# Benchtop five-needle heated oil filler for vape cartridges

## Who needs it
Licensed extract producers and contract fillers. They fill by hand syringe today, and the oil is thick when cold. They change oils several times a week, have one operator to a bench, no compressed air, and do their own service.

## Goals
- Five needles fill at once, each 0.2 to 5 ml, within 2% at 1 ml
- 2,000 cartridges an hour at 1 ml, loading not counted
- At least 80 cartridges a load
- Oil heated to 120 °C, and up to 0.5 Pa·s thick when filled
- At least 1.8 litres on board, warmed from 20 to 120 °C within 90 minutes

## Must fit
- 510 cartridges: body 10.5 mm, M7 stub, 45 mm from shoulder to open mouth. The oil space is a ring round an air tube, 3.2 mm from the axis at its middle
- Blunt 18 gauge needles, 1 inch, with Luer lock hubs to ISO 80369-7
- Mains cord with IEC C13 plug, 230 V; 740 W in all, so that four machines share a 16 A circuit

## Limits
- Bench space 900 mm wide and 750 mm deep
- Height 850 mm, so that a standing operator can pour in oil
- Mass 80 kg
- Work surface carries 5 kg, the oil store 2 kg
- Indoors, with oil drips and alcohol wipes
- A stop control cuts motion and heat, and nothing drops when power fails
- Electrical safety to IEC 60204-1
- The oil store comes off for cleaning with hand tools
- Machine state visible across a room

## Volume and maker
- 200 a year
- The maker is a machine builder with turning, milling, grinding, sheet metal, welding and painting. Its suppliers offer castings, mouldings, extrusions, printed parts, gears, plating, heat treatment, circuit boards and catalogue drive parts.

## Design

## What thick oil asks for

Five cartridges a cycle at 2,000 an hour leaves 9 s a cycle. I allow 2 s for dosing 1 ml. Through an 18 gauge needle (bore 0.84 mm, 30.5 mm long) at 0.5 Pa·s that takes 8µLQ/πr⁴ = 6.2 bar. I design for 10 bar.

Heating 2 kg of oil by 100 K takes about 2 × 2 kJ × 100 = 400 kJ, or 74 W over 90 minutes before losses.

## Who moves: tray or head

Pumps, valves and tank belong beside the needles, because long hot hoses would cool and store oil. That makes a heavy head: about 17 kg by estimate, 19 kg with oil.

| Option | Result |
|---|---|
| Head on a two-axis gantry, tray still | The second axis moves 19 kg and the whole beam |
| Tray moves lengthwise, head crosswise and up | Lifting 19 kg takes 186 N, more than the small lift drive's 155 N |
| Tray moves lengthwise and up, head crosswise on a fixed bridge | Lengthwise axis moves about 13 kg, lift raises about 7 kg: chosen |

The rack holds ten rows of ten at 19 mm pitch, so the needles fill each row in two halves. The pitch comes from the pump: barrels of 17 mm in 17.2 mm bores leave 1.8 mm between neighbours.

At rest the cartridge mouths are 18 mm below the needle tips. A further 16 mm of lift dips the needles. Rear cartridges then stand 3 mm below the bridge beam.

## Metering and switching

Air pressure with timed valves is out: there is no air supply, and the dose would change with viscosity. Each lane gets a 12 mm plunger. Its 50 mm stroke displaces 5.65 ml.

Check valves would have to open under weak suction and yet hold back the tank's own head. I use a turning plug in each lane, which joins its barrel to the tank or, a quarter turn on, to its needle. Gears of module 1 with 19 teeth mesh at exactly the 19 mm pitch, so one motor turns all five. Neighbours turn opposite ways, so each plug has a needle groove on both sides.

The plugs are ground to 9.97 h5 and chromed 0.01 mm, in honed 10 H6 bores. Only this fit seals port from port.

A spring holds each needle on its taper with (18 − 12.5) mm × 6.6 N/mm = 36 N. Over the 4.33 mm taper that lets a blocked needle lift at about 24 bar.

## Force on each axis

| Axis | Needs | Drive gives |
|---|---|---|
| Table | 13 kg × 2 m/s² = 26 N | 90 N; 1.2 N m on a belt of 75 mm a turn |
| Head | 19 kg × 2 m/s² = 38 N | 90 N, same drive |
| Lift | 7.3 kg × 9.81 = 72 N | 155 N; 0.25 N m, 3 mm lead, 30% |
| Pump | 5 × 113 mm² × 1 MPa = 565 N, plus ring drag | 1,400 N; 1.2 N m, 4 mm lead |
| Valve | ring drag, about 0.9 N m by estimate | 2.2 N m after a 2:1 belt |

Table and head each run on the same U-shaped section, with two 15 mm rails, four blocks and a belt. The lift has a Tr12x3 screw and four 10 mm posts. Its 5.2° lead angle lies just under the 5.9° friction angle at µ = 0.1, but it slips once grease takes µ below 0.088. The lift drive must therefore get a brake that closes whenever the drives lose power, by failure or by a stop; room for it has to be found. The pump's ball screw runs in a pair of angular contact bearings. Two tie rods join the plates that its thrust pushes apart.

A 140 N peak from the head drive, 308 mm above the deck, moves the two columns about 0.04 mm as a portal (Fh³/24EI, counting only their solid edges). Emptying the tank changes the moment on the beam by 2 kg × 9.81 × 0.256 m = 5 N m, or 120 N a rail.

## Heat where the oil is

A 150 W mat heats the tank, two 100 W cartridges heat the pump block and 40 W heats the needles. Each zone has its own sensor and cut-out. Phenolic spacers leave a 4 mm gap behind the hot block. Under the valve drive lie 6 mm of phenolic, and 4 mm of felt part it from the tank.

## Making 200 a year

| Pieces | Material | Process and what it asks |
|---|---|---|
| Base frame | S235 | Sawn, drilled, welded, powder coated; the shell gets 0.5 mm of room at the posts |
| Shell, ducts, shelf | DC01 | Laser, bent; relief at corners; the shelf's spare hole lies beside the chain, 20 mm from the nearest nut's hole, as at 4 mm it would cut into it |
| Columns, beds, covers | 6063-T6 | Extruded; beds and beam use 178 m a year of one section |
| Deck, head plates, carriages | 6061-T6 | Milled; pockets with cutter radii |
| Manifold, barrels, plungers, plugs | 316 | Milled or turned; honed or ground where they slide |
| Tank liner | 304 | Laser, bent, TIG welded |
| Lift posts | C45 | Turned, hardened, ground, chromed |
| Valve gears | 16MnCr5 | Hobbed, case-hardened |
| Tray, heat shield, valve insulator | Phenolic laminate | Milled |
| Rack | Acetal | Milled, as its holes are stepped; flat screw seats with washers, as acetal creeps under a cone |

Moulds and dies for castings would serve too few pieces. Motors, guides, screws, belts, bearings, needles, chains, lamps, screen, sight glass and power electrics are bought.

## Leads that move

Power supply, drivers, relays and control board sit in a rear drawer, and all leads from there to the frame run in one loom. Loose cores run in two cable chains. The head's chain bends at 22 mm, and its thickest core of 2.5 mm needs 20 mm at eight diameters. Conduits carry leads to the tank and the needle block.

## Building and cleaning

The welded base takes shell, drawer, deck and table axis in that order. The lift follows, with its bushings screwed tight last, so that the posts place them. Then come columns and beam. The head is built and leak-tested on the bench and bolted on from below.

To clean the tank, the operator takes off the housing's lid and front, unplugs the leads and undoes six screws. Two of these are reached by a long key through the bulkhead. Between oils, the lanes can be purged into the drip cup under the parked needles; how much old oil stays behind is to be tested.

## Check against the brief

| Target | Verdict |
|---|---|
| Five needles, 80 cartridges | Met: 100, all within both axes' travel |
| 0.2 to 5 ml | Met: 1.8 to 44 mm of a 50 mm stroke |
| 2% at 1 ml | To be tested |
| 2,000 an hour | Met on cycle time: 1.4 s to move and draw, 1.1 to lift, 2 to dose and 1.1 to drop make 5.6 s, or 3,200 |
| 0.5 Pa·s | To be tested; 6.2 bar against 10 |
| 120 °C in 90 minutes | To be tested; 44 minutes before losses |
| 1.8 litres | Met: 2.1 to the brim; 1.8 poured in cold swells to about 1.93 at 0.07% a K |
| 510 cartridges, Luer needles | Met: nests of 10.8 over 7.2 mm; 6% tapers. The nests guide only 4 mm of 45, so the needles' entry beside the air tube is to be tested |
| 5 kg and 2 kg | Met on drive force; needle droop to be tested |
| 900 × 750 × 850 mm | Met without guard: 892 with both lamps folded out, which leaves room for the mains cord's bend, 646 with the table at its rear stop, 758 high |
| 80 kg | About 70 by estimate, without guard and lift brake; to be weighed |
| Oil drips, alcohol wipes | Shown for rack and pane only: the rack is acetal and the sight pane glass, as alcohol can craze acrylic. The ABS and polycarbonate of screen and lamps, which it can craze too, and the deck's seals against drips are to be tested |
| 230 V, 740 W | Met only once the controller has a rule that isn't in the model yet: all heaters take 390, and the 24 V supply gives up to 350, so its own loss would come on top of 740. While the motors run, the controller must switch tank mat and block heaters in turn, never together: at most 240 W of heat then leaves 150 W for that loss, enough for a supply of only 70% efficiency; draw and cooling of the oil are to be tested. A C14 inlet takes the cord's C13 plug |
| Stop, power failure | The stop button drops the contactor for drives and heaters; missed for the lift until it has its brake, whose holding is then to be tested |
| Tank off with hand tools | Met: six screws by hex key, once lid and front are off |
| State visible | Met: each column carries a lamp, as the columns would hide a single one from straight across |
| IEC 60204-1 | To be tested |

Weak spots I accept or must settle:
- The rack is screwed down, so loading by hand will limit real output.
- No guard surrounds the moving table and hot needles. One must, with a door switch that stops the drives and a screen between needles and loading hands; its size and mass have to be worked out. Neither this guard nor the lift's brake is in the model that follows yet, and it can't be released without them.
- The aluminium tank lid can burn hands and has no handle. It needs an insulated one and a warning sign.
- The needle block's oil ways are anodised aluminium, not stainless; buyers must be asked whether their oil may touch it.
- The motors have no encoders, so a lost step can spoil doses unseen: the controller must check them against the home sensors. Both chains bend tightly, so the life of their cores is to be tested.
- The bridge has no dowels, so it is squared by hand and rack places are taught.
- The drawer opens 334 mm to the rear, so the machine must be turned for service. One operator can't lift 70 kg, but can slide it round on its nylon feet, cold and unplugged: at µ = 0.3 and the full 80 kg that takes 0.3 × 785 N × 0.28 m = 66 N m, or 90 N at each of two opposite corners 0.73 m apart; to be tried.

design.py (build123d, millimetres) builds the pieces and their assembly, and ends with product, the parts list, where each made piece names the folder of its shop programs. Its other words: bodies: what moves as one, the first standing still; joins: how the copies of a body hold; joints: a tree, each at 0 in the pose drawn; stops: copies that meet at the end of a range; couples: gears, screws, belts and cables; springs: their two ends; cables: drawn only; order: each copy with the way it comes from, and how far; show: about six seconds of the product at work; carries: the load of its use; yearly: how many are made in a year; spec: the ratings, loads, sizes and flows of such a product; drives: what moves each axis; tools: tool points with their payload; tolerances: datums, sizes and fits that matter, by piece. Part 1 of 6:

FILE: design.py
"""Benchtop five-needle heated oil filler: a lifting table under a fixed bridge that carries the dosing head.

x runs from the nose to the rear, y from the near column to the far one, z up from the bench. Pieces that are screwed
together share the datum of their unit (base, column, axis, table, head), so that a hole pattern stands once.
"""
import math
from functools import cache

from build123d import *


# ---------------------------------------------------------------- stock and standards
SHEET, THICK_SHEET, LINER_SHEET, HEAVY_SHEET = 1.52, 1.9, 0.91, 3.04  # 16, 14, 20 and 11 gauge
PITCH = {3: 0.5, 4: 0.7, 5: 0.8, 6: 1.0, 8: 1.25}  # ISO 261, coarse
CLEAR = {3: 3.4, 4: 4.5, 5: 5.5, 6: 6.6, 8: 9.0}  # ISO 273, medium
COUNTERBORE = {3: 6.2, 4: 7.6, 5: 9.5, 6: 11.0}
CLINCH = {3: (4.2, 6.3, 1.5), 4: (5.4, 7.9, 2)}  # self-clinching nuts: hole, body, height
LEAD_IN = 0.5
EDGE_BREAK = 0.3  # brushed onto the cut edges of pieces that are too large to tumble
PRESS, BEARING_PRESS = 0.02, 0.01  # come off the seat of a dowel, and of a bearing (N7)
PLAY, SLIP = 0.04, 0.02  # come off a shaft that runs in a reamed hole, and off one that slips into a bearing or hub
GASKET, GASKET_GAP = 1.0, 0.8  # FKM sheet, free and squeezed
CORD, GROOVE_W, GROOVE_DEPTH = 1.5, 2.0, 1.2  # O-rings
SEAL_LEAD_L, SEAL_LEAD_ANGLE = 1.5, 20  # ISO 3601-2 lead-in of a bore that takes an O-ring; its edges are polished round
SEAL_LEAD = SEAL_LEAD_L * math.tan(math.radians(SEAL_LEAD_ANGLE))


def grid(us, vs):
    return [(u, v) for u in us for v in vs]


def both(half, middle=0):
    return (middle - half, middle + half)


def row(count, pitch, middle=0):
    return [middle + (k - (count - 1) / 2) * pitch for k in range(count)]


def circle_of(d, angles):
    return [(d / 2 * math.cos(math.radians(a)), d / 2 * math.sin(math.radians(a))) for a in angles]


def around(centres, pattern):
    return [(a + u, b + v) for a, b in centres for u, v in pattern]


# NEMA 23 motor face
MOTOR_W, MOTOR_FLANGE, MOTOR_PILOT, MOTOR_SHAFT, MOTOR_SHAFT_L = 57, 5, 38.1, 8, 21
MOTOR_L, AXIS_MOTOR_L, SHORT_MOTOR_L = 76, 84, 41
LEAD_BOX_T, LEAD_BOX_SCREWS = 6, grid(both(9), (6 - MOTOR_L,))
MOTOR_BOLTS = grid(both(47.14 / 2), both(47.14 / 2))
PILOT_HOLE, SETTING_HOLE = MOTOR_PILOT + 0.2, MOTOR_PILOT + 1.2  # in the wider one the motor shifts on its screws to tension a belt
FLAT = 0.5  # depth of the flat under a set screw
# HTD 5M belts and pulleys
BELT_PITCH, BELT_BACK, BELT_PLAY, WIDE_BELT, NARROW_BELT, HUB_L = 5, 1.7, 0.15, 15, 9, 8  # ISO 13050 H5M: 3.8 thick, teeth 2.1
SMALL_TEETH, LIFT_TEETH, VALVE_TEETH = 15, 24, 30
BEARINGS = {"708": (8, 22, 7, 12.5), "686": (6, 13, 5, 8.2), "688": (8, 16, 5, 10.6), "6804": (20, 32, 7, 23.8)}  # bore, outside, width, inner ring

# ---------------------------------------------------------------- base: datum under the nose, on the bench
BASE_L, SIDE, SHELL_Z = 610, 200, 48
INNER, INNER_REAR = SIDE - SHEET, BASE_L - SHEET
DECK_TOP, DECK_T = 220, 12
DECK_Z = DECK_TOP - DECK_T
NOSE_Z, NOSE_R, SLOPE, PANEL_L = 90, 30, 55, 143
SIN, COS = math.sin(math.radians(SLOPE)), math.cos(math.radians(SLOPE))
DECK_FRONT = (DECK_Z - NOSE_Z) * COS / SIN
DECK_BEVEL = [(DECK_FRONT, 1), (DECK_FRONT + (DECK_T - 1) * COS / SIN, DECK_T)]
PANEL = Plane((0, 0, NOSE_Z), x_dir=(0, -1, 0), z_dir=(-SIN, 0, COS)).location
STOP_AT, START_AT, BUTTON_HOLE = (120, 68), (166, 70), 22.3
SCREEN_AT, SCREEN_CUTOUT = (-30, 72), (119, 93)  # 4.3 inch panel
FAN_AT, FAN_W, FAN_T, FAN_HOLE = (344, 153), 70, 15, 66
FAN_BOLTS = grid(both(61.5 / 2), both(61.5 / 2))
VENTS, VENT = grid(row(9, 10, 200), (140,)), (70, 4)
INLET_AT, INLET_CUTOUT = (495, 110), (48, 28)  # IEC 60320 C14 module
SHELL_SCREWS = grid((122, 256, 568), (62.7,))
DRAWER_SCREWS = grid((599,), (79, 130))
DECK_SCREW_X, DECK_SCREW_Y, DECK_BOLT_X, REAR_SCREW_Y = (146, 266, 424), 191, (132, 495), (-110, 0, 110)
STRIP_SCREWS, STRIP_Z = grid(both(189), (182, 201)), 176
FEET, FOOT_D, FOOT_H, STUD_TOP, FOOT_NUT_HOLE = grid((97, 556), both(163)), 52, 21, 70, 20
# welded frame
TUBE, RAIL_WALL, POST_WALL, BEARER, FLAT_T, FOOT_BAR, REAR_BAR_H = 25.4, 4, 2, 19.05, 9.525, (38.1, 12.7), 31.75
FRAME_Z, FRAME_Y, BEARER_TOP = 50, INNER - TUBE / 2, 180
SHELL_ROOM = 0.5  # the shell seats on the side rails, and clears all that stands on them
POST_Y = FRAME_Y - SHELL_ROOM
SIDE_RAIL_X, TOP_RAIL_X = (70, 586), (92, INNER_REAR - FLAT_T)
POST_X, BEARER_X, FOOT_BAR_X = (106, 290, 450, 540), (290, 450), (97, 170, 556)
POST_Z = (FRAME_Z + TUBE, DECK_Z - FLAT_T)
REAR_BAR_X = INNER_REAR - FLAT_T / 2
DECK_SCREWS = grid(DECK_SCREW_X, both(DECK_SCREW_Y)) + grid((REAR_BAR_X,), REAR_SCREW_Y)
DECK_BOLTS = grid(DECK_BOLT_X, both(FRAME_Y))
DECK_WAY_Y, DECK_WAY_D = SIDE + 16, 12
SPARE_HOLES = grid((104, 110), (*both(184), *both(122))) + [(263, -177)]
BED_HOLE_X, BED_SEAL_X, BED_SEAL_Y, BED_SEAL_T = (95.5, 596.5), (92.5, 599.5), 56, 2
GLAND_AT, GLAND_D, GLAND_RIM, GLAND_WAYS = (262, 152), 20, 3, ((-3.5, 5), (3.5, 2.2))  # beside the drawer; each way is (x, bore)
# drawer
DRAWER_Z, DRAWER_FLANGE = (50.5, 175), 22
DRAWER_Y = INNER - 0.4  # room for two powder coats and the scatter of the bends
HANDLE_SCREWS, HANDLE_DROP = grid(both(44), (102,)), 28
CHASSIS_X, CHASSIS_Y, CHASSIS_TOP, CHASSIS_LIP, CHASSIS_LIP_Y = 175, 154, 79, 112, 138
RUNNER_X, RUNNER_Y, RUNNER_Z = (FOOT_BAR_X[1] - 19, 600), CHASSIS_Y + 2.7, FRAME_Z + FOOT_BAR[1]
RUNNER_H, RUNNER_W, RUNNER_WALL = 19.05, 15.875, 2
DRAWER_STOP = (200, 70)  # the tip of a screw here meets the rear foot bar after 334
LOOM_D, LOOM_CLAMP_W, LOOM_CLAMP_T, LOOM_TAB, LOOM_TAB_T, LOOM_BEND_X, LOOM_R = 26, 12, 2, 21, 1.6, 115, 60
LOOM_RISE = LOOM_D / 2 + LOOM_CLAMP_T
LOOM_MOVING, LOOM_FIXED = (183, -19.5, CHASSIS_TOP + LOOM_RISE), (BEARER_X[1], -156, BEARER_TOP - BEARER - LOOM_RISE)
SUPPLY_AT, SUPPLY_BOLTS = (480, 80), grid(both(75), both(25))
DRIVERS_AT, DRIVER_BOLTS = grid(row(5, 40, 480), (-78,)), grid((0,), both(56))
RELAYS_AT, RELAY_BOLTS = grid(row(3, 52, 280), (108,)), grid((0,), both(24))
CONTACTOR_AT, TERMINALS_AT, TERMINAL_BOLTS = (228, 25), grid((315,), (25, 52)), grid(both(32), (0,))
EARTH_AT, EARTH_STACK = (358, 2), (0.5, 0.8)  # serrated washer, lug
FRAME_EARTH_Y, SHELL_EARTH = 140, (405, 110)
BOARD_AT, BOARD_SIZE, BOARD_T, STANDOFF = (285, -85), (160, 100), 1.6, 10
BOARD_HOLES = grid((-75, 0, 75), both(45))
DRIVES = ("table", "head", "lift", "pump", "valve")
BOARD_PLUGS = {"supply": (-66, 30), "screen": (-72, 8), "stop": (-72, -10), "start": (-72, -28), "lamp": (-40, 42), "contactor": (-20, 42), "head signals": (24, -42), "fan": (58, -42),
               **{name: (72, y) for name, y in zip(DRIVES, row(5, -16))}, **{f"relay {k}": (x, 42) for k, x in enumerate(row(3, 16, 30), 1)},
               **{f"{name} sensor": (x, -42) for name, x in zip(DRIVES, row(3, 16, -40))}}
BOARD_Z = CHASSIS_TOP - HEAVY_SHEET + STANDOFF

# ---------------------------------------------------------------- column: datum at the foot of its inner face
COLUMN_X, COLUMN_W, COLUMN_T, COLUMN_H = 515, 100, 25, 345
NEAR_COLUMN = Pos(COLUMN_X, -SIDE, DECK_TOP)
FAR_COLUMN = Pos(COLUMN_X, SIDE, DECK_TOP) * Rot(0, 0, 180)
COLUMNS = (NEAR_COLUMN, FAR_COLUMN)
STRIP_SEEN, STRIP_W, STRIP_LIP = 53, 56, 1.5
CHANNEL_W, WEB = 46, 12  # cable channel behind the strip
COLUMN_BOLTS = grid(both(34.5), (13, 45))
ANGLE_T, ANGLE_H, TOE_W, TOE_H = 15, 54, 36, 18
TOE_BOLTS = grid((-41, 0, 41), (27,))
MOTOR_WAY, WAY_D = (0, 205), 20  # through the far column's web
FOOT_COVER_Z, HARNESS_Z = 138, 165
SHELL_WAY, SHELL_WAY_D = (499, HARNESS_Z), 40  # cable ways under the foot covers
LAMP_Z, LAMP_FLANGE, LAMP_PIVOT, LENS_D = 127, 86, 37, 51
LAMP_BOLTS = circle_of(74, (0, 180, 270))
LAMP_YOKE_H, LAMP_YOKE_SCREWS = 45, grid(both(18), both(12.5))
LAMPS = [column * Pos(0, -COLUMN_T, LAMP_Z) * Rot(90, 0, 0) for column in COLUMNS]  # one alone would be hidden from straight across
LAMP_HINGES = [column * Pos(0, -COLUMN_T - LAMP_PIVOT, LAMP_Z) for column in COLUMNS]
LENS_Z = (95, 175)
DUCT_X, DUCT_Z = (51, 92), (FOOT_COVER_Z - DECK_TOP, 316)
DUCT_SCREWS = [(-16, -73), (-8, -73), (-8, 285)]
DUCT_FIXINGS = grid((-12,), (30, 240))

# ---------------------------------------------------------------- axis unit: datum under the bed, at the motor's end
TABLE_AXIS, HEAD_AXIS = Pos(101, 0, BEARER_TOP), Pos(COLUMN_X, SIDE, 505) * Rot(0, 0, -90)
AXES = (TABLE_AXIS, HEAD_AXIS)
BED_L, BEAM_L = 490, 2 * SIDE
BEAM_Z = HEAD_AXIS.position.Z - DECK_TOP
BED_W, BED_H, RIB_Z = 100, 47, (4, 8, 24, 28)
BED_FLOOR, BED_WALL, SHOULDER, SEAT_STOCK = 8, 11, 11, 0.5
SMALL_PORTS, LARGE_PORTS = grid(both(45), (43,)) + grid(both(43), (12.5,)), grid(both(45), (26,))
COVER_W, COVER_Z, COVER_T, SKIRT_Z, SKIRT_T = 114, 60, 3, 53, 6
COVER_PORTS = grid(both(53.8), (59,))
COVER_SCREWS = grid(both(43), (-COLUMN_T / 2,))
# inside the axis
RAIL_Y, RAIL_W, RAIL_H, RAIL_PITCH, RAIL_SEAT = 21, 15, 12.5, 60, 7.2  # size 15 low guide
RAIL_EDGE = RAIL_Y + RAIL_W / 2
BLOCK_TOP, BLOCK_BOLTS = BED_FLOOR + 24, grid((0,), both(13))
BLOCKS_AT = grid(both(22), both(RAIL_Y))
AXIS_MOTOR_X, AXIS_MOTOR_Z, AXIS_PULLEY_Z = 34, 35.5, 38  # the belt runs 12 from the motor's face
MOUNT_X, MOUNT_Y, MOUNT_FLOOR, MOUNT_TOP, MOTOR_ROOM = (5, 66), 38.5, 39, 45, 29.3
MOUNT_BOLTS = grid((18, 50), both(34))
PAD_D, PAD_H, PADS_AT = 10, 3, grid(both(30), (38,))
IDLER_HUB_Z, IDLER_HUB_L, IDLER_ROOM = 37.5, 19.5, 0.3
IDLER_X, FORK_L, FORK_GAP, FORK_TOP = (459, 369), 24, (IDLER_HUB_Z, IDLER_HUB_Z + IDLER_HUB_L + IDLER_ROOM), 59.5
FORK_BOLTS, FORK_SEAT, FORK_WASHER = grid((0,), both(33.5)), 21, (9, 4.3, 0.8)  # ISO 7089 washers bridge the slots
IDLER_PIN, IDLER_PIN_L = 5, 50  # shut in between bed and cover
RAIL_START = MOUNT_X[1] + PAD_H
RAIL_L = [x - FORK_L / 2 - PAD_H - RAIL_START for x in IDLER_X]
CLAMP_BOLTS, CHANNEL_Z, CLAMP_SEAT, CLAMP_TEETH = grid(both(9), (2.5,)), 37, 48.5, 12
CLAMP_GROOVE_W, CLAMP_GROOVE_DEPTH = 3.4, 2.2
AXIS_SENSOR = Pos(MOUNT_X[1] + 1, 25.5, MOUNT_TOP)
SENSOR_H, HALL_H, SENSOR_BOLTS = 6, 7, grid((-22, -14), (0,))
BED_BOLT_Y = both(7)
BED_BOLTS = grid([x - TABLE_AXIS.position.X for x in BEARER_X], BED_BOLT_Y)
# carriage
CARRIAGE_X, CARRIAGE_L, CHEEK_Y, WING_Z, CARRIAGE_TOP = (114, 111), 84, (58, 70), (48, 52), 70
CARRIAGES = [axis * Pos(x, 0, 0) for axis, x in zip(AXES, CARRIAGE_X)]
CARRIAGE_BOLTS, CHEEK_BOLTS = grid(both(30), both(64)), grid(row(3, 37), both(64))  # the table is screwed on from above, the head from below
HOME_FLAG_X, HOME_FLAG_BOLTS = (-CARRIAGE_L / 2 - 11, -26), grid((-38, -30), (AXIS_SENSOR.position.Y,))
TRAVEL = [length - CARRIAGE_L for length in RAIL_L]
TABLE_HOME = RAIL_START + CARRIAGE_L / 2 - CARRIAGE_X[0]
# chain shelf and cable chains
SHELF_X, SHELF_Y, SHELF_Z, SHELF_LIP = (0, 393), 118, 8, 15
SHELF_SCREWS, SHELF_HOLE = grid(row(3, 160, 200), (17,)), (353, 64)  # the spare hole lies beside the chain, clear of its nuts
CHAIN_H, CHAIN_PITCH, CHAIN_BRACKET = 15, 20, 3
HEAD_CHAIN = dict(width=34, radius=22, lower=330, upper=130)
TABLE_CHAIN = dict(width=24, radius=20, lower=170, upper=170)
HEAD_CHAIN_AT, TABLE_CHAIN_AT = Pos(610, 173, 513) * Rot(0, 0, 90), Pos(472, 120, DECK_TOP)

# ---------------------------------------------------------------- table: datum under the middle of its floor
TABLE = CARRIAGES[0] * Pos(0, 0, CARRIAGE_TOP)
BOX_X, BOX_Y, WALL, SKIRT, LID_Z = 74, 105, 8, 2, (76, 86)
POSTS, POST_D, POST_SPAN = grid(both(50), both(80)), 10, (-28, 95)
TOP_X, TOP_Y, TOP_Z, POST_SEAT = 78, 95, (93, 105), POST_D + 0.2
TRAY_X, TRAY_Y, TRAY_Z = 108, 105, (105, 115)
SUPPORT_X, SUPPORT_T, SUPPORT_Y, SUPPORT_H, SUPPORT_WINDOW = 103, 9, 78, 56, (64, 11, 44)
RACK_T, RACK_Y, RACK_ROWS, NEEDLE_PITCH = 6, 103, 10, 19
CARTRIDGE_D, CARTRIDGE_STUB, CARTRIDGE_H, FILL_RING_R = 10.5, 7, 45, 3.2  # 1 ml 510 cartridge, open: body, M7 stub, height over the shoulder, middle of its oil space
RACK_HOLE, RACK_STUB_HOLE, RACK_FLOOR = CARTRIDGE_D + 0.3, CARTRIDGE_STUB + 0.2, 2
RACK_Z, RACK_SEAT = TRAY_Z[1] + SUPPORT_H, 4
SUPPORT_BOLT_Y = both(71)
SUPPORT_BOLTS, TRAY_BOLTS = grid(both(SUPPORT_X), SUPPORT_BOLT_Y), grid(both(47.5), both(57))
END_BOLT_Y, SIDE_BOLT_X = both(35), both(45)
END_BOLTS, SIDE_BOLTS = grid(both(BOX_X - WALL / 2), END_BOLT_Y), grid(SIDE_BOLT_X, both(BOX_Y - WALL / 2))
CUP_L, CUP_Y, CUP_H, CUP_WALL, CUP_FLOOR = 62, (-75, 155), 40, 2.5, 4.5  # its far end lies 10 beyond the parked needles
CUP_PEGS = grid((CUP_L / 2,), (-50, 70))
CUP_Z = DECK_TOP + 2 * TABLE_CHAIN["radius"] + CHAIN_H + CHAIN_BRACKET + HEAVY_SHEET - TABLE.position.Z
CUP = TABLE * Pos(BOX_X + 0.3, 0, CUP_Z)
BRACKET_SCREWS, TABLE_WAY = grid((-55, 55), (15,)), (16, 73)
# lift
BUSH_D, BUSH_L, BUSH_FLANGE, BUSH_BOLTS = 19, 55, 6, circle_of(29, (45, 135, 225, 315))  # LMK10L
LIFT_TRAVEL, LIFT_LEAD, LIFT_SCREW_D, LIFT_SCREW_Z = 55, 3, 12, (10, 97)  # ISO 2904 Tr12x3, which locks itself
NUT_BEARING_Z, CAP_BOLTS, CAP_FLANGE = 78, circle_of(46, (45, 135, 225, 315)), 3
NUT_COLLAR_D, NUT_COLLAR_T, NUT_THREAD_L, NUT_RELIEF_D = 23.6, 3, 1.5 * LIFT_SCREW_D, LIFT_SCREW_D + 1
LIFT_MOTOR_AT, LIFT_MOTOR_Z, LIFT_PULLEY_Z = (0, -60), 50, 54.5
LIFT_BRACKET_BOLTS = around([LIFT_MOTOR_AT], grid(both(30.5), both(10)))
STOP_ROD_AT, STOP_ROD_D, BUFFER_T, LIFT_PADS = (0, 50), 8, 3, [(-30, -30), (30, 30)]
BUFFER_Z = LID_Z[0] - LIFT_TRAVEL - BUFFER_T
LIFT_SENSOR = Pos(*STOP_ROD_AT, WALL) * Rot(0, 0, 180)

# ---------------------------------------------------------------- head: datum under its plate, at the back of the tank
HEAD = Pos(350, 104, HEAD_AXIS.position.Z + CARRIAGE_TOP)
HEAD_Y, PLATE_T, PLATE_X, HOUSING_Y, HOUSING_TOP = 84, 10, (60, 279), -128, 72
HEAD_BOLTS = [tuple((HEAD.inverse() * CARRIAGES[1] * Pos(*at)).position)[:2] for at in CHEEK_BOLTS]
HEAD_SENSOR_X, HEAD_SENSOR_Y, HEAD_SENSOR_T = (190, 226), -63, 5
HEAD_SENSOR_BOLTS = grid((204, 218), (HEAD_SENSOR_Y,))
HEAD_MAGNET = HEAD * Pos(HEAD_SENSOR_X[0] + 4, HEAD_SENSOR_Y, COVER_Z - CARRIAGE_TOP) * Rot(180, 0, 0)  # under the beam's cover
LANES = row(5, NEEDLE_PITCH)
TANK_FRONT, TANK_SEAM, TANK_STEP, TANK_Z, TANK_STEP_Z, TANK_LID_T = -168, -10, -63, (29, 149), 34, 4
TANK_FLOOR_T, TANK_WINDOW, TANK_SCREW = 4, ((-160, -94), both(62)), (-14, 53)
HOOD_TOP, HOOD_T = 46, 3  # the roof of the recess keeps fingers off the heating mat
TANK_WELD = TANK_FRONT + 12  # the far side is welded on, as the brake can't close so deep a U
TANK_CONDUIT_AT, TANK_CONDUIT_D = (-110, 41), 12
LINER_X, LINER_Y, LINER_Z, LINER_FALL = (-163, -18), 81, (44.2, TANK_Z[1] - GASKET_GAP), 7  # its floor ends level with the ports' lower edge
MAT_X, MAT_Y, MAT_T, MAT_NOTCH = (-141, -7), 77, 1.5, (-100, -64)  # along the underside of the liner's floor
MAT_STUDS, LINER_EARTH, STUD_L = grid((-130, -40), row(3, 55)), (-135, -71), 10
MAT_PROBE_AT, MAT_CUTOUT_AT, EYE_T = *MAT_STUDS[:2], 0.5  # at the high end, which runs dry first
HOOD_EARTH = (-150, -28)
TANK_BOLTS = grid(both(70), (42, 57))
CLEAT_T, CLEAT_W, CLEAT_X, CLEAT_TOP = 7.94, 12.7, (LINER_X[1], -1), 144
CLEAT_BOLTS = grid((TANK_SEAM / 2,), both(68))
FILL_X, FILL_Z, STEM_Y, STEM_Z, HOLDER_Z = -24, -27, 52, -47, -65
NEEDLE_X, NEEDLE_TIP, NEEDLE_D = -11, -89, 1.27  # 18 gauge
ADAPTER_D, ADAPTER_FLANGE, ADAPTER_BORE, TAPER_L, OIL_WAY_D = 12, 3, 2, 8, 5.5
NEEDLE_HUB, NEEDLE_LUGS, ENGAGED = (6, 12), (7.8, 1), 5.5  # ISO 80369-7 hub: (diameter, length), (across its lugs, their height), length on the taper
SPRING_D, SPRING_WIRE, SPRING_COILS, SPRING_FREE, SPRING_Z = 8.4, 1.1, 5, 18, HOLDER_Z + 2  # 6.6 N/mm
SPRING_L = STEM_Z - TAPER_L + ENGAGED - NEEDLE_LUGS[1] - SPRING_Z
NEEDLES = grid((NEEDLE_X,), LANES)
HOLDER_BOLTS, HOLDER_SEAT = grid((NEEDLE_X,), (-47.5, -9.5, 9.5, 47.5)), HOLDER_Z + 6
NEEDLE_HEATER_AT, NEEDLE_CONDUIT_D = (-17.5, -2), 9
FERRULE_D, FERRULE_L, CONDUIT_COLLAR = NEEDLE_CONDUIT_D + 1, 8, (1.5, 4)  # a collar's wall and length
FERRULE_SCREW, FILL_EARTH = (FERRULE_L / 2 - HEAD_Y, NEEDLE_HEATER_AT[1]), (-12, 15)
JACKET_L, JACKET_Z = 60, (8, 63)
# hot block
MANIFOLD_Y, MANIFOLD_Z, PORT_D = 53, 15, 3.5
PORT_RING, PORT_RING_DEPTH = 4.5, 1.15
NEEDLE_PORT_Z, BARREL_Z, TANK_PORT_Z = 24, 35, 47
FRONT_PORTS = grid(LANES, (NEEDLE_PORT_Z, TANK_PORT_Z))
FILL_BOLTS = grid((-70, -28.5, 28.5, 70), (NEEDLE_PORT_Z,))
OUTLET_BOLTS, OUTLET_Z, OUTLET_SEAT, KEY_HOLE = grid(both(47), (50,)), (42, 56), 38, 8.5
MANIFOLD_BOLTS = grid((16,), both(46))
PLUG_X, PLUG_D, PLUG_TOP, STEM_D = 31.5, 10, JACKET_Z[1] - 0.3, 6
PLUG_GROUND_D = PLUG_D - 0.03  # under its chrome; only this fit seals port from port
TANG_X, TANG_TOP, TANG_PLAY = (-1, 3), PLUG_TOP + 4, 0.2  # off centre, so that it couples one way round only
PLUGS, PLUG_GROOVES, OIL_GROOVE_FLOOR = grid((PLUG_X,), LANES), (18, 57), 2.5
BORE, BARREL_D, BARREL_TAIL, BARREL_X = 12, 17, 15, (41, 105)
PLUNGER_X, PLUNGER_NECK, NECK_D, PLUNGER_GROOVES = (41.5, 120), (108, 114), 7, (45, 50)
BARREL_BOLTS = grid(both(28.5), both(13, BARREL_Z))
HEATERS, HEATER_D, HEATER_L = grid(both(61), (BARREL_Z,)), 6, 50
PROBE_AT, CUTOUT_AT, BLOCK_EARTH = (76, BARREL_Z), (-76, BARREL_Z), (30, 39)
BLOCK_STUDS, SPACER_D, SPACER_GAP, SPACER_SEAT = grid(both(72), (19, 51)), 14, 4, 1.5
# pump drive
BULKHEAD_X, PUMP_PLATE_X, INSIDE_Y, INSIDE_TOP = (64, 76), (248, 259), HEAD_Y - SHEET, HOUSING_TOP - HEAVY_SHEET
BULKHEAD_BOLTS = grid((70,), (-50, -9.5, 50))
SCREW_Z, SCREW_D, PUMP_LEAD, STROKE = 52, 12, 4, 50
CROSSHEAD_X, CROSSHEAD_Y, CROSSHEAD_Z, TOWER_Y, TOWER_TOP = (109, 159), 62, (23, 45), 21, 67
SMALL_RAIL_Y, SMALL_RAIL_X, SMALL_RAIL_L, SMALL_BLOCK_X = 30, 165, 100, 138  # size 12 miniature guide
SMALL_RAIL_BOLTS, SMALL_BLOCK_BOLTS = grid(row(4, 25), (0,)), grid(both(10), both(10))
NUT_D, NUT_FLANGE, NUT_BOLTS = 22, 8, circle_of(32, (45, 135, 225, 315))  # 1204 ball nut
BEARING_BLOCK_L, BEARING_BOLTS = 17, around([(0, SCREW_Z)], grid(both(16), both(9)))
BEARING_NIP = 0.4  # the outer rings stand proud of their block by more than their widths scatter
TIE_RODS, TIE_D = grid(both(68), (63,)), 9.525
STOP_BORE, CROSSHEAD_BORE, BLOCK_BORE = SCREW_D + 0.6, 16, 18
FRONT_STOP = dict(d=18, length=CROSSHEAD_X[0] - BULKHEAD_X[1], socket=CROSSHEAD_BORE, spigot=6)
REAR_STOP = dict(d=22, length=PUMP_PLATE_X[0] - BEARING_BLOCK_L - CROSSHEAD_X[1] - NUT_FLANGE - STROKE, socket=BLOCK_BORE, spigot=2.5)
PUMP_FLAG = (140, -56)
PUMP_SENSOR = Pos(PUMP_FLAG[0] - 4, PUMP_FLAG[1], PLATE_T) * Rot(0, 0, 180)
HEATER_TERMINALS, HEAD_EARTH = (175, -114), (250, -116)
HEAD_BOARD_AT, HEAD_BOARD_SIZE, HEAD_BOARD_HOLES, BOARD_SPACER = (175, -82), (110, 32), grid(both(50), both(11)), 5
HEAD_PLUGS = {"pump feed": (35, -7.5), "valve feed": (15, -7.5), "signals": (-8, -7.5), "needle probe": (-27, -7.5), "tank probe": (-38, -7.5),
              "pump motor": (35, 7.5), "valve motor": (15, 7.5), "pump sensor": (-2, 7.5), "valve sensor": (-15, 7.5), "block probe": (-27, 7.5)}
GUTTER, DRAIN = ((78, 112), both(47)), ((80, 88), both(30))
# pump motor and covers
PUMP_CENTRES, PUMP_LEAN = 57.5, 10
PUMP_MOTOR_AT = around([(0, SCREW_Z)], circle_of(2 * PUMP_CENTRES, [90 - PUMP_LEAN]))[0]
BELT_COVER_Y, BELT_COVER_Z, BELT_COVER_L = (-24, 43), (4, 145), 30
PUMP_PLATE_BOLTS = grid((253.5,), (-30, 20, 70))
PUMP_COVER_SCREWS = grid((BELT_COVER_Y[0] + 4.5, BELT_COVER_Y[1] - 4.5), (34, 140.5))
PUMP_PULLEY_X = 260
END_T, END_BOLTS_HEAD, HOUSING_SCREW, HOUSING_TOP_SCREWS = 8, grid((275,), (-118, -75)), (275, 57), [*grid((72,), both(45)), (275, -60)]
SIDE_SCREWS = grid((70, 253.5), (19, 58))
FRONT_X, FRONT_BOLTS, LEAD_SLOT, LEAD_SLOT_Z = (68, 76), grid((72,), (-123, -104)), 5, 28
TANK_NOTCH, NEEDLE_NOTCH = (-113, 18), (-96, 16.5)  # where the conduits pass the housing's front
HOUSING_FLANGE, FLANGE_SCREWS = 16, grid((93, 246), (HOUSING_Y + 9,))
WIRE_NOTCH, PUMP_LEAD_WAY, LEAD_HOLE = (-104, -86), (265, -30), 8
# sump
SUMP_X, SUMP_Z, SUMP_WALL, SUMP_END, TONGUE_T = (17, 93), -37, 4, 11, 6
SUMP_BOLTS, SUMP_SEAT = grid((23, 87), both(78.5)), -24
GLASS_AT, BEZEL, BEZEL_RIM, WINDOW, PANE_T = (55, -16), (57, 28, 4), 1, (40, 14), 2
GLASS = Pos(GLASS_AT[0], -HEAD_Y, GLASS_AT[1]) * Rot(90, 0, 0)
BEZEL_SCREWS = grid(both(24), both(9.5))
REST_Z, REST_BOLTS = -8, grid((8.5,), both(70))
# valve drive
VALVE_BOX_X, VALVE_BOX_Z, VALVE_COVER_TOP = (4, 63), (69, 132), 183
VALVE_PLATE_X, VALVE_PLATE_Y, VALVE_PLATE_Z = both(30.5, PLUG_X), (-153, 3), (142, 152)
VALVE_PANEL_X, BOX_LID_Z, BOX_LID_SCREWS = VALVE_BOX_X[1] - HEAVY_SHEET, (VALVE_BOX_Z[1], VALVE_PLATE_Z[0]), grid(both(18, PLUG_X), both(80))
SPINDLE_BEARING_Z, SPINDLE_HEAD_D, SPINDLE_HEAD_Z = (VALVE_BOX_Z[0] + 0.5, VALVE_BOX_Z[1]), 12, (JACKET_Z[1] + 0.2, VALVE_BOX_Z[0] - 0.2)
CLIP_GROOVE_D, CLIP_GROOVE_W, CLIP_D, CLIP_T, CLIP_ROOM = 4, 0.75, 9, 0.7, 0.4  # DIN 6799 clip under each spindle's upper bearing
CLIP_Z = SPINDLE_BEARING_Z[1] - CLIP_ROOM - CLIP_T
CLIP_GROOVE = (CLIP_Z, CLIP_Z + CLIP_GROOVE_W)
VALVE_MOTOR_AT, VALVE_SHAFT_AT = (PLUG_X, -117), (PLUG_X, LANES[0] - NEEDLE_PITCH)
VALVE_BOX_BOLTS = grid((18, 53), both(63.5))
VALVE_PLATE_BOLTS = grid(both(19, PLUG_X), (-55, -14))
VALVE_COVER_UNDER, VALVE_COVER_OVER = grid(both(16, PLUG_X), (-149.5,)), grid(both(16, PLUG_X), (-2,))
VALVE_LID_SCREWS = grid(both(80), (85, 118))
GEAR_MODULE, GEAR_TEETH, GEAR_W, GEAR_HUB, GEAR_L, GEAR_Z, BACKLASH = 1, 19, 8, 14, 16, 77.5, 0.08
FLAG_Z, FLAG_T, FLAG_R, FLAG_Y, COLLAR_D, MAGNET = 122, 8, 22, (-12, -6), 10, (5, 3)
VALVE_PULLEY_Z, SHAFT_TOP = 145, 174
SHAFT_FLATS = ((STEM_D / 2, (GEAR_Z + GEAR_W, GEAR_Z + GEAR_L - 1)), (COLLAR_D / 2, (FLAG_Z, FLAG_Z + FLAG_T)), (MOTOR_SHAFT / 2, (SHAFT_TOP - 10, SHAFT_TOP + 1)))
HALL_Y, HALL_W, HALL_L, HALL_Z, HALL_BRACKET_Z = VALVE_SHAFT_AT[1] + sum(FLAG_Y) / 2, 22, 17, FLAG_Z + (FLAG_T - HALL_H) / 2, 103
HALL_BOLTS, HALL_BRACKET_BOLTS = grid((VALVE_BOX_X[1] + 12,), both(7, HALL_Y)), grid(both(4, HALL_Y), (108,))


# ================================================================ features
WAYS = {"+X": (1, 0, 0), "-X": (-1, 0, 0), "+Y": (0, 1, 0), "-Y": (0, -1, 0), "+Z": (0, 0, 1), "-Z": (0, 0, -1)}
DOWN, UP = (Align.CENTER, Align.CENTER, Align.MAX), (Align.CENTER, Align.CENTER, Align.MIN)
CUT = Mode.SUBTRACT
ALONG_X = Rot(0, 90, 0)


def point(axis, level, at):
    """A point at a level along an axis; at gives the other two coordinates in the order x, y, z."""
    k = "XYZ".index(axis)
    return (*at[:k], level, *at[k:])


def spots(way, level, pattern):
    """Places on the face that looks that way, each with its z pointing out of the face."""
    return [Plane(point(way[1], level, at), z_dir=WAYS[way]).location for at in pattern]


def moved(place, pattern, axis="Z"):
    """A hole pattern of a part at that place, as seen along an axis."""
    return [tuple(v for v, name in zip((place * Pos(*at)).position, "XYZ") if name != axis) for at in pattern]


def pull(sketch, axis, span, mode=Mode.ADD):
    """Extrudes a sketch along an axis from one level to another."""
    plane = {"X": Plane.YZ.offset(span[0]), "Y": Plane.XZ.offset(-span[0]), "Z": Plane.XY.offset(span[0])}[axis]
    extrude(plane * sketch, amount=span[1] - span[0], dir=WAYS["+" + axis], mode=mode)


def block(x, y, z, r=0, along="Z", at=((0, 0),), mode=Mode.ADD):
    """A block between three pairs of levels; r rounds the edges that run along one axis."""
    u, v = [span for span, name in zip((x, y, z), "XYZ") if name != along]
    with BuildSketch() as outline:
        with Locations(*around(at, [(sum(u) / 2, sum(v) / 2)])):
            RectangleRounded(u[1] - u[0], v[1] - v[0], r) if r else Rectangle(u[1] - u[0], v[1] - v[0])
    pull(outline.sketch, along, (x, y, z)["XYZ".index(along)], mode)


def pocket(x, y, z, r=0, along="Z", at=((0, 0),)):
    block(x, y, z, r, along, at, CUT)


def prism(axis, span, corners, mode=Mode.ADD):
    with BuildSketch() as outline:
        Polygon(*corners, align=None)
    pull(outline.sketch, axis, span, mode)


def boss(axis, span, d, at=((0, 0),), mode=Mode.ADD):
    with Locations(*spots("+" + axis, span[0], at)):
        Cylinder(d / 2, span[1] - span[0], align=UP, mode=mode)


def hole(axis, span, d, at=((0, 0),)):
    boss(axis, span, d, at, CUT)


def slot(axis, span, length, width, at=((0, 0),), angle=0, mode=CUT):
    with BuildSketch() as outline:
        with Locations(*at):
            SlotOverall(length, width, rotation=angle)
    pull(outline.sketch, axis, span, mode)


def drill(way, level, pattern, d, depth):
    with Locations(*spots(way, level, pattern)):
        Cylinder(d / 2, depth, align=DOWN, mode=CUT)


def tap(way, level, pattern, m, depth):
    """A blind thread, with the tap drill running two pitches further."""
    drill(way, level, pattern, m, depth)
    drill(way, level, pattern, m - PITCH[m], depth + 2 * PITCH[m])


def sink(way, level, pattern, d, to):
    """A 90 degree countersink of diameter d in a hole of diameter to."""
    with Locations(*spots(way, level, pattern)):
        Cone(to / 2, d / 2, (d - to) / 2, align=DOWN, mode=CUT)


def counterbore(way, level, pattern, m, depth, head):
    drill(way, level, pattern, CLEAR[m], depth)
    drill(way, level, pattern, COUNTERBORE[m], head)


def countersink(way, level, pattern, m, depth):
    drill(way, level, pattern, CLEAR[m], depth)
    sink(way, level, pattern, 2.24 * m, CLEAR[m])  # ISO 10642


def seat(way, level, pattern, d, depth):
    """A bore with a lead-in."""
    drill(way, level, pattern, d, depth)
    sink(way, level, pattern, d + 2 * LEAD_IN, d)


def seal_lead_in(way, level, pattern, d):
    """The slim cone that closes an O-ring down into a bore of diameter d."""
    with Locations(*spots(way, level, pattern)):
        Cone(d / 2, d / 2 + SEAL_LEAD, SEAL_LEAD_L, align=DOWN, mode=CUT)


def turned(profile, mode=Mode.ADD):
    """Revolves corners (radius, z) about z."""
    with BuildSketch(Plane.XZ) as half:
        Polygon(*profile, align=None)
    revolve(half.sketch, Axis.Z, mode=mode)


def grooves(d, floor, levels):
    """Corners of O-ring grooves in a shaft's profile."""
    return [corner for z in levels for corner in ((d / 2, z - GROOVE_W / 2), (floor / 2, z - GROOVE_W / 2), (floor / 2, z + GROOVE_W / 2), (d / 2, z + GROOVE_W / 2))]


def folded(axis, span, path, t=SHEET, r=None):
    """A bent strip. path gives the corners of one face; the metal lies to its left, and r is the inside radius."""
    face = [Vector(p) for p in path]
    runs = [(b - a).normalized() for a, b in zip(face, face[1:])]
    lefts = [Vector(-run.Y, run.X) for run in (runs[0], *runs, runs[-1])]
    back = [p + (a + b) * (t / (1 + a.dot(b))) for p, a, b in zip(face, lefts, lefts[1:])]
    with BuildSketch() as section:
        Polygon(*face, *back[::-1], align=None)
        for k, (a, b) in enumerate(zip(runs, runs[1:]), 1):
            outer, inner = (face[k], back[k]) if a.cross(b).Z > 0 else (back[k], face[k])
            fillet(section.vertices().sort_by_distance(inner)[0], r or t)
            fillet(section.vertices().sort_by_distance(outer)[0], (r or t) + t)
    pull(section.sketch, axis, span)


def cut_edges(sheet, t=SHEET):
    """Outline and cut-outs of a sheet piece on both of its faces, without the holes for screws and nuts."""
    narrow = [face for face in sheet.faces() if face.area < 0.65 * t * face.outer_wire().length]
    rim = {edge for face in narrow for edge in face.edges()}
    return [edge for face in sheet.faces() if face not in narrow for wire in face.wires() if wire.length > math.pi * CLEAR[8] for edge in wire.edges() if edge in rim]


def break_edges(edges, size):
    """A size of 0 leaves them as cut."""
    if size:
        chamfer(edges, size)


def mirrored(half):
    """A section that is symmetric about its second axis, from the corners of one half."""
    return half + [(-u, v) for u, v in half[::-1]]


def pulley_d(teeth):
    return round(teeth * BELT_PITCH / math.pi - 1.14, 1)


def chain_bolts(chain, end):
    return grid((8 - chain[end],), both(chain["width"] / 2 - 6))


# ================================================================ base
def square_tube(axis, span, wall):
    for half, r, mode in ((TUBE / 2, wall, Mode.ADD), (TUBE / 2 - wall, 0, CUT)):
        block(*[span if name == axis else both(half) for name in "XYZ"], r, axis, mode=mode)


def make_side_rail():
    with BuildPart() as rail:
        square_tube("X", SIDE_RAIL_X, RAIL_WALL)
        hole("Y", both(TUBE / 2), 4, [(x, 0) for x, _ in SHELL_SCREWS])
    return rail.part


def make_top_rail():
    with BuildPart() as rail:
        block(TOP_RAIL_X, both(TUBE / 2), both(FLAT_T / 2))
        hole("Z", both(FLAT_T / 2), 4, grid(DECK_SCREW_X, (DECK_SCREW_Y - POST_Y,)))
        hole("Z", both(FLAT_T / 2), 5, grid(DECK_BOLT_X, (FRAME_Y - POST_Y,)))
    return rail.part


def make_frame_post():
    with BuildPart() as post:
        square_tube("Z", (0, POST_Z[1] - POST_Z[0]), POST_WALL)
    return post.part


def make_bearer():
    with BuildPart() as bearer:
        block(both(BEARER / 2), both(POST_Y - TUBE / 2), (-BEARER, 0))
        tap("+Z", 0, grid((0,), BED_BOLT_Y), 5, 10)
        tap("+Z", 0, [(0, FRAME_EARTH_Y)], 4, 9)
        tap("-Z", -BEARER, [(0, LOOM_FIXED[1] + LOOM_TAB)], 4, 9)
    return bearer.part


def make_foot_bar():
    with BuildPart() as bar:
        block(both(FOOT_BAR[0] / 2), both(INNER - TUBE), (0, FOOT_BAR[1]))
        hole("Z", (0, FOOT_BAR[1]), 8, [(0, y) for _, y in FEET[:2]])
    return bar.part


def make_runner():
    """The drawer's skid slides on its lower flange, and the upper one holds the drawer down"""
    with BuildPart() as runner:
        block(RUNNER_X, both(RUNNER_H / 2), (0, RUNNER_W))
        pocket(RUNNER_X, both(RUNNER_H / 2 - RUNNER_WALL), (RUNNER_WALL, RUNNER_W))
    return runner.part


def make_rear_bar():
    with BuildPart() as bar:
        block(both(FLAT_T / 2), both(POST_Y + TUBE / 2), (-REAR_BAR_H, 0))
        tap("+Z", 0, grid((0,), REAR_SCREW_Y), 4, 9)
        hole("X", both(FLAT_T / 2), 4, around([(0, -DECK_Z)], STRIP_SCREWS))
    return bar.part


def make_base_floor(edge_break=EDGE_BREAK):
    edge = SHEET + 0.5
    with BuildPart() as floor:
        with BuildSketch() as outline:
            with Locations((BASE_L / 2, 0)):
                Rectangle(BASE_L - 2 * edge, 2 * (SIDE - edge))
            fillet(outline.vertices().group_by(Axis.X)[0], NOSE_R - edge)
        extrude(amount=SHEET)
        hole("Z", (0, SHEET), FOOT_NUT_HOLE, FEET)  # the lock nuts bear on the foot bars
        break_edges(cut_edges(floor), edge_break)
    return floor.part


def under_panel(x):
    """Height of the nose panel's underside."""
    return NOSE_Z + (x * SIN - SHEET) / COS


def make_shell(edge_break=EDGE_BREAK):
    with BuildPart() as shell:
        folded("Z", (SHELL_Z, DECK_Z), [(BASE_L, SIDE), (0, SIDE), (0, -SIDE), (BASE_L, -SIDE)], r=NOSE_R - SHEET)
        # the top edge follows the nose panel down the sides, round the corners and across the front
        ridge = ((DECK_Z - NOSE_Z) * COS + SHEET) / SIN
        prism("Y", both(SIDE), [(NOSE_R, under_panel(NOSE_R)), (ridge, DECK_Z), (NOSE_R, DECK_Z)], CUT)
        pocket((0, NOSE_R), both(SIDE - NOSE_R), (under_panel(SHEET), DECK_Z))
        for side in (-1, 1):
            for x, y in circle_of(2, range(0, 91, 10)):
                with BuildSketch(Plane((NOSE_R, side * (SIDE - NOSE_R), under_panel(NOSE_R - (NOSE_R - SHEET) * x)), x_dir=(-x, side * y, 0), z_dir=(side * y, x, 0))):
                    with Locations((NOSE_R, 0)):
                        Rectangle(10, DECK_Z, align=(Align.CENTER, Align.MIN))
            loft(mode=CUT)
        near, far = (-SIDE, -INNER), (INNER, SIDE)
        hole("Y", both(SIDE), CLEAR[4], SHELL_SCREWS + DRAWER_SCREWS)
        hole("Y", both(SIDE), SHELL_WAY_D, [SHELL_WAY])
        hole("Y", far, CLEAR[4], [SHELL_EARTH])
        hole("Y", near, FAN_HOLE, [FAN_AT])
        hole("Y", near, CLEAR[4], around([FAN_AT], FAN_BOLTS))
        slot("Y", far, *VENT, VENTS, 90)
        pocket(both(INLET_CUTOUT[0] / 2), far, both(INLET_CUTOUT[1] / 2), 1, "Y", [INLET_AT])
        break_edges(cut_edges(shell), edge_break)
    return shell.part


def make_nose_panel(edge_break=EDGE_BREAK):
    low, corner = (SHEET - SHEET * SIN) / COS, (NOSE_R - SHEET * SIN) / COS
    with BuildPart() as panel:
        with BuildSketch():
            with Locations(*grid(both(SIDE - NOSE_R), (corner,))):
                Ellipse(NOSE_R - SHEET, corner - low)
            Polygon(*mirrored([(SIDE - NOSE_R, low), (SIDE - NOSE_R, corner), (SIDE, corner), (SIDE, PANEL_L)]), align=None)
        extrude(amount=-SHEET)
        hole("Z", (-SHEET, 0), BUTTON_HOLE, [STOP_AT, START_AT])
        pocket(both(SCREEN_CUTOUT[0] / 2), both(SCREEN_CUTOUT[1] / 2), (-SHEET, 0), 1, at=[SCREEN_AT])
        break_edges(cut_edges(panel), edge_break)
    return panel.part


def foot_cover():
    half, low = COLUMN_W / 2, FOOT_COVER_Z - DECK_TOP
    folded("Z", (low + 2 * SHEET, -DECK_T), [(-half, 0), (-half, -COLUMN_T), (half, -COLUMN_T), (half, 0)])
    folded("X", both(half - 2 * SHEET), [(-COLUMN_T, -DECK_T), (-COLUMN_T, low), (0, low)])


def make_foot_cover():
    with BuildPart() as cover:
        foot_cover()
    return cover.part


def make_duct_foot_cover():
    with BuildPart() as cover:
        foot_cover()
        pocket(both(5, COLUMN_W / 2), (-18.5, 5), both(18, HARNESS_Z - DECK_TOP), 4, "X")  # opens into the duct
    return cover.part

def make_deck():
    through = (0, DECK_T)
    with BuildPart() as deck:
        prism("Y", both(SIDE), [(DECK_FRONT, 0), *DECK_BEVEL, (BASE_L, DECK_T), (BASE_L, 0)])
        block(both(COLUMN_W / 2, COLUMN_X), both(SIDE + COLUMN_T), through)
        fillet([deck.edges().filter_by(Axis.Z).sort_by_distance((*at, 1))[0] for at in grid(both(COLUMN_W / 2, COLUMN_X), both(SIDE))], 3.5)
        corners = grid(both(COLUMN_W / 2, COLUMN_X), both(SIDE + COLUMN_T)) + grid((BASE_L,), both(SIDE))
        fillet([deck.edges().filter_by(Axis.Z).sort_by_distance((*at, 1))[0] for at in corners], 0.5)
        pocket(BED_HOLE_X, both(BED_W / 2 + 1), through, 3.5)
        hole("Z", through, CLEAR[4], DECK_SCREWS)
        counterbore("+Z", DECK_T, DECK_BOLTS, 5, DECK_T, DECK_T - 7)
        hole("Z", through, 6, [at for column in COLUMNS for at in moved(column, TOE_BOLTS)])
        hole("Z", through, 3, moved(TABLE_CHAIN_AT, chain_bolts(TABLE_CHAIN, "lower")))
        hole("Z", through, DECK_WAY_D, grid((COLUMN_X,), both(DECK_WAY_Y)))
        hole("Z", through, GLAND_D, [GLAND_AT])
        tap("+Z", DECK_T, SPARE_HOLES, 3, 7)  # blind, so that no oil gets into the base
    return deck.part


def make_bed_seal():
    """One of two halves that lie against the bed and close the gap round it"""
    front = TABLE_AXIS.position.X
    with BuildPart() as seal:
        block(BED_SEAL_X, (0, BED_SEAL_Y), both(BED_SEAL_T / 2))
        pocket((front - THICK_SHEET, front + BED_L + THICK_SHEET), both(BED_W / 2), both(BED_SEAL_T / 2))
    return seal.part


def make_rear_strip(edge_break=EDGE_BREAK):
    with BuildPart() as strip:
        block((0, SHEET), both(INNER - 0.3), (STRIP_Z - DECK_Z, -0.3), 1, "X")
        hole("X", (0, SHEET), CLEAR[4], around([(0, -DECK_Z)], STRIP_SCREWS))
        break_edges(cut_edges(strip), edge_break)
    return strip.part


def make_drawer_front(edge_break=EDGE_BREAK):
    with BuildPart() as front:
        folded("Z", DRAWER_Z, [(BASE_L - DRAWER_FLANGE, -DRAWER_Y), (BASE_L, -DRAWER_Y), (BASE_L, DRAWER_Y), (BASE_L - DRAWER_FLANGE, DRAWER_Y)])
        hole("Y", both(SIDE), CLINCH[4][0], DRAWER_SCREWS)
        hole("X", (INNER_REAR, BASE_L), CLEAR[4], HANDLE_SCREWS)
        break_edges(cut_edges(front), edge_break)
    return front.part


def make_drawer_chassis():
    """Slides in the runners on its two skids"""
    skid, under = RUNNER_Z + RUNNER_WALL, CHASSIS_TOP - HEAVY_SHEET
    through = (under, CHASSIS_TOP)
    with BuildPart() as chassis:
        folded("X", (CHASSIS_X, INNER_REAR - 10), [(CHASSIS_Y, skid), (CHASSIS_Y, CHASSIS_TOP), (-CHASSIS_Y, CHASSIS_TOP), (-CHASSIS_Y, skid)], HEAVY_SHEET)
        folded("Y", both(CHASSIS_LIP_Y), [(CHASSIS_X, under), (INNER_REAR, under), (INNER_REAR, CHASSIS_LIP)], HEAVY_SHEET)
        hole("X", both(5, INNER_REAR), CLEAR[4], HANDLE_SCREWS)
        hole("Z", through, CLEAR[4], around([SUPPLY_AT], SUPPLY_BOLTS))
        hole("Z", through, 4, [EARTH_AT, (LOOM_MOVING[0], LOOM_MOVING[1] + LOOM_TAB)])
        hole("Z", through, 5, [DRAWER_STOP])
        hole("Z", through, CLINCH[3][0], around([BOARD_AT], BOARD_HOLES))  # standoffs
        hole("Z", through, 3, around(DRIVERS_AT, DRIVER_BOLTS) + around([*RELAYS_AT, CONTACTOR_AT], RELAY_BOLTS) + around(TERMINALS_AT, TERMINAL_BOLTS))
    return chassis.part


def make_board(size, holes):
    with BuildPart() as board:
        block(both(size[0] / 2), both(size[1] / 2), (0, BOARD_T))
        hole("Z", (0, BOARD_T), 3.2, holes)
    return board.part


# ================================================================ bridge
STRIP_Y = (STRIP_LIP - COLUMN_T, STRIP_LIP + SHEET - COLUMN_T)
COLUMN_SECTION = mirrored([(CHANNEL_W / 2, -WEB), (CHANNEL_W / 2, STRIP_Y[1] + 0.3), (STRIP_W / 2 + 0.2, STRIP_Y[1] + 0.3), (STRIP_W / 2 + 0.2, STRIP_Y[0]),
                           (STRIP_SEEN / 2, STRIP_Y[0]), (STRIP_SEEN / 2, -COLUMN_T), (COLUMN_W / 2 - 1, -COLUMN_T), (COLUMN_W / 2, 1 - COLUMN_T),
                           (COLUMN_W / 2, 0), (STRIP_W / 2, 0), (STRIP_W / 2, -2)])


def column():
    prism("Z", (0, COLUMN_H), COLUMN_SECTION)
    counterbore("-Y", -COLUMN_T, COLUMN_BOLTS, 6, COLUMN_T, 10)
    sink("-Y", -COLUMN_T, COLUMN_BOLTS, COUNTERBORE[6] + 2 * EDGE_BREAK, COUNTERBORE[6])
    hole("Y", (-COLUMN_T, 0), CLEAR[4], around([(0, BEAM_Z)], SMALL_PORTS))
    hole("Y", (-COLUMN_T, 0), CLEAR[5], around([(0, BEAM_Z)], LARGE_PORTS))
    tap("+Z", COLUMN_H, COVER_SCREWS, 4, 9)
    tap("-Y", -COLUMN_T, around([(0, LAMP_Z)], LAMP_BOLTS[:2]), 4, 10)
    hole("Y", (-WEB, 0), 4, around([(0, LAMP_Z)], LAMP_BOLTS[2:]))


def make_near_column():
    with BuildPart() as post:
        column()
        tap("+X", COLUMN_W / 2, DUCT_FIXINGS, 4, 8)
    return post.part


def make_far_column():
    with BuildPart() as post:
        column()
        hole("Y", (-WEB, 0), WAY_D, [MOTOR_WAY])
    return post.part


def make_column_strip():
    with BuildPart() as strip:
        block(both(STRIP_W / 2), STRIP_Y, (0, COLUMN_H - 0.2))
        hole("Y", STRIP_Y, CLEAR[4], around([(0, LAMP_Z)], LAMP_BOLTS[2:]))
        hole("Y", STRIP_Y, 24, [(0, LAMP_Z)])
    return strip.part


def make_column_foot():
    with BuildPart() as foot:
        prism("X", both(COLUMN_W / 2), [(0, 0), (TOE_W, 0), (TOE_W, TOE_H), (ANGLE_T, TOE_H), (ANGLE_T, ANGLE_H), (0, ANGLE_H)])
        tap("-Y", 0, COLUMN_BOLTS[::2], 6, 12)
        hole("Y", (0, ANGLE_T), 6, COLUMN_BOLTS[1::2])
        counterbore("+Z", TOE_H, TOE_BOLTS, 6, TOE_H, 6)
    return foot.part


def make_duct(edge_break=EDGE_BREAK):
    (front, rear), (low, top), relief = DUCT_X, DUCT_Z, 2 * SHEET + 0.5
    with BuildPart() as duct:
        folded("X", (front, rear - relief), [(0, top), (-COLUMN_T, top), (-COLUMN_T, low), (0, low)])
        folded("Z", (low + relief, top - relief), [(front, -COLUMN_T), (rear, -COLUMN_T), (rear, 0)])
        hole("X", (rear - SHEET, rear), CLEAR[3], DUCT_SCREWS)
        break_edges(cut_edges(duct), edge_break)
    return duct.part


def make_duct_back(edge_break=EDGE_BREAK):
    front, rear, (low, top), edge = COLUMN_W / 2, DUCT_X[1] - SHEET, DUCT_Z, -21
    with BuildPart() as back:
        block((front + 6, rear - 6), (-SHEET, 0), (low + 2, top - 2))
        folded("Z", (0, top - 4), [(front + 10, 0), (front, 0), (front, edge)])
        for z in {z for _, z in DUCT_SCREWS}:
            folded("Z", (z - 7, z + 7), [(rear, edge), (rear, 0), (rear - 10, 0)])
        pocket((front + 10, rear + 10), (-SHEET, 0), (top - 22, top + 10), 4, "Y")  # the harness leaves for the shelf
        hole("X", (front, front + SHEET), CLEAR[4], DUCT_FIXINGS)
        hole("X", (rear - SHEET, rear), CLINCH[3][0], DUCT_SCREWS)
        break_edges(cut_edges(back), edge_break)
    return back.part


def make_chain_shelf(edge_break=EDGE_BREAK):
    under = SHELF_Z - THICK_SHEET
    with BuildPart() as shelf:
        folded("X", SHELF_X, [(BED_W / 2, 23), (BED_W / 2, under), (SHELF_Y, under), (SHELF_Y, SHELF_LIP)], THICK_SHEET)
        hole("Y", both(5, BED_W / 2), CLEAR[4], SHELF_SCREWS)
        hole("Z", (under, SHELF_Z), CLEAR[4], [SHELF_HOLE])
        hole("Z", (under, SHELF_Z), CLINCH[3][0], moved(HEAD_AXIS.inverse() * HEAD_CHAIN_AT, chain_bolts(HEAD_CHAIN, "lower")))
        break_edges(cut_edges(shelf, THICK_SHEET), edge_break)
    return shelf.part
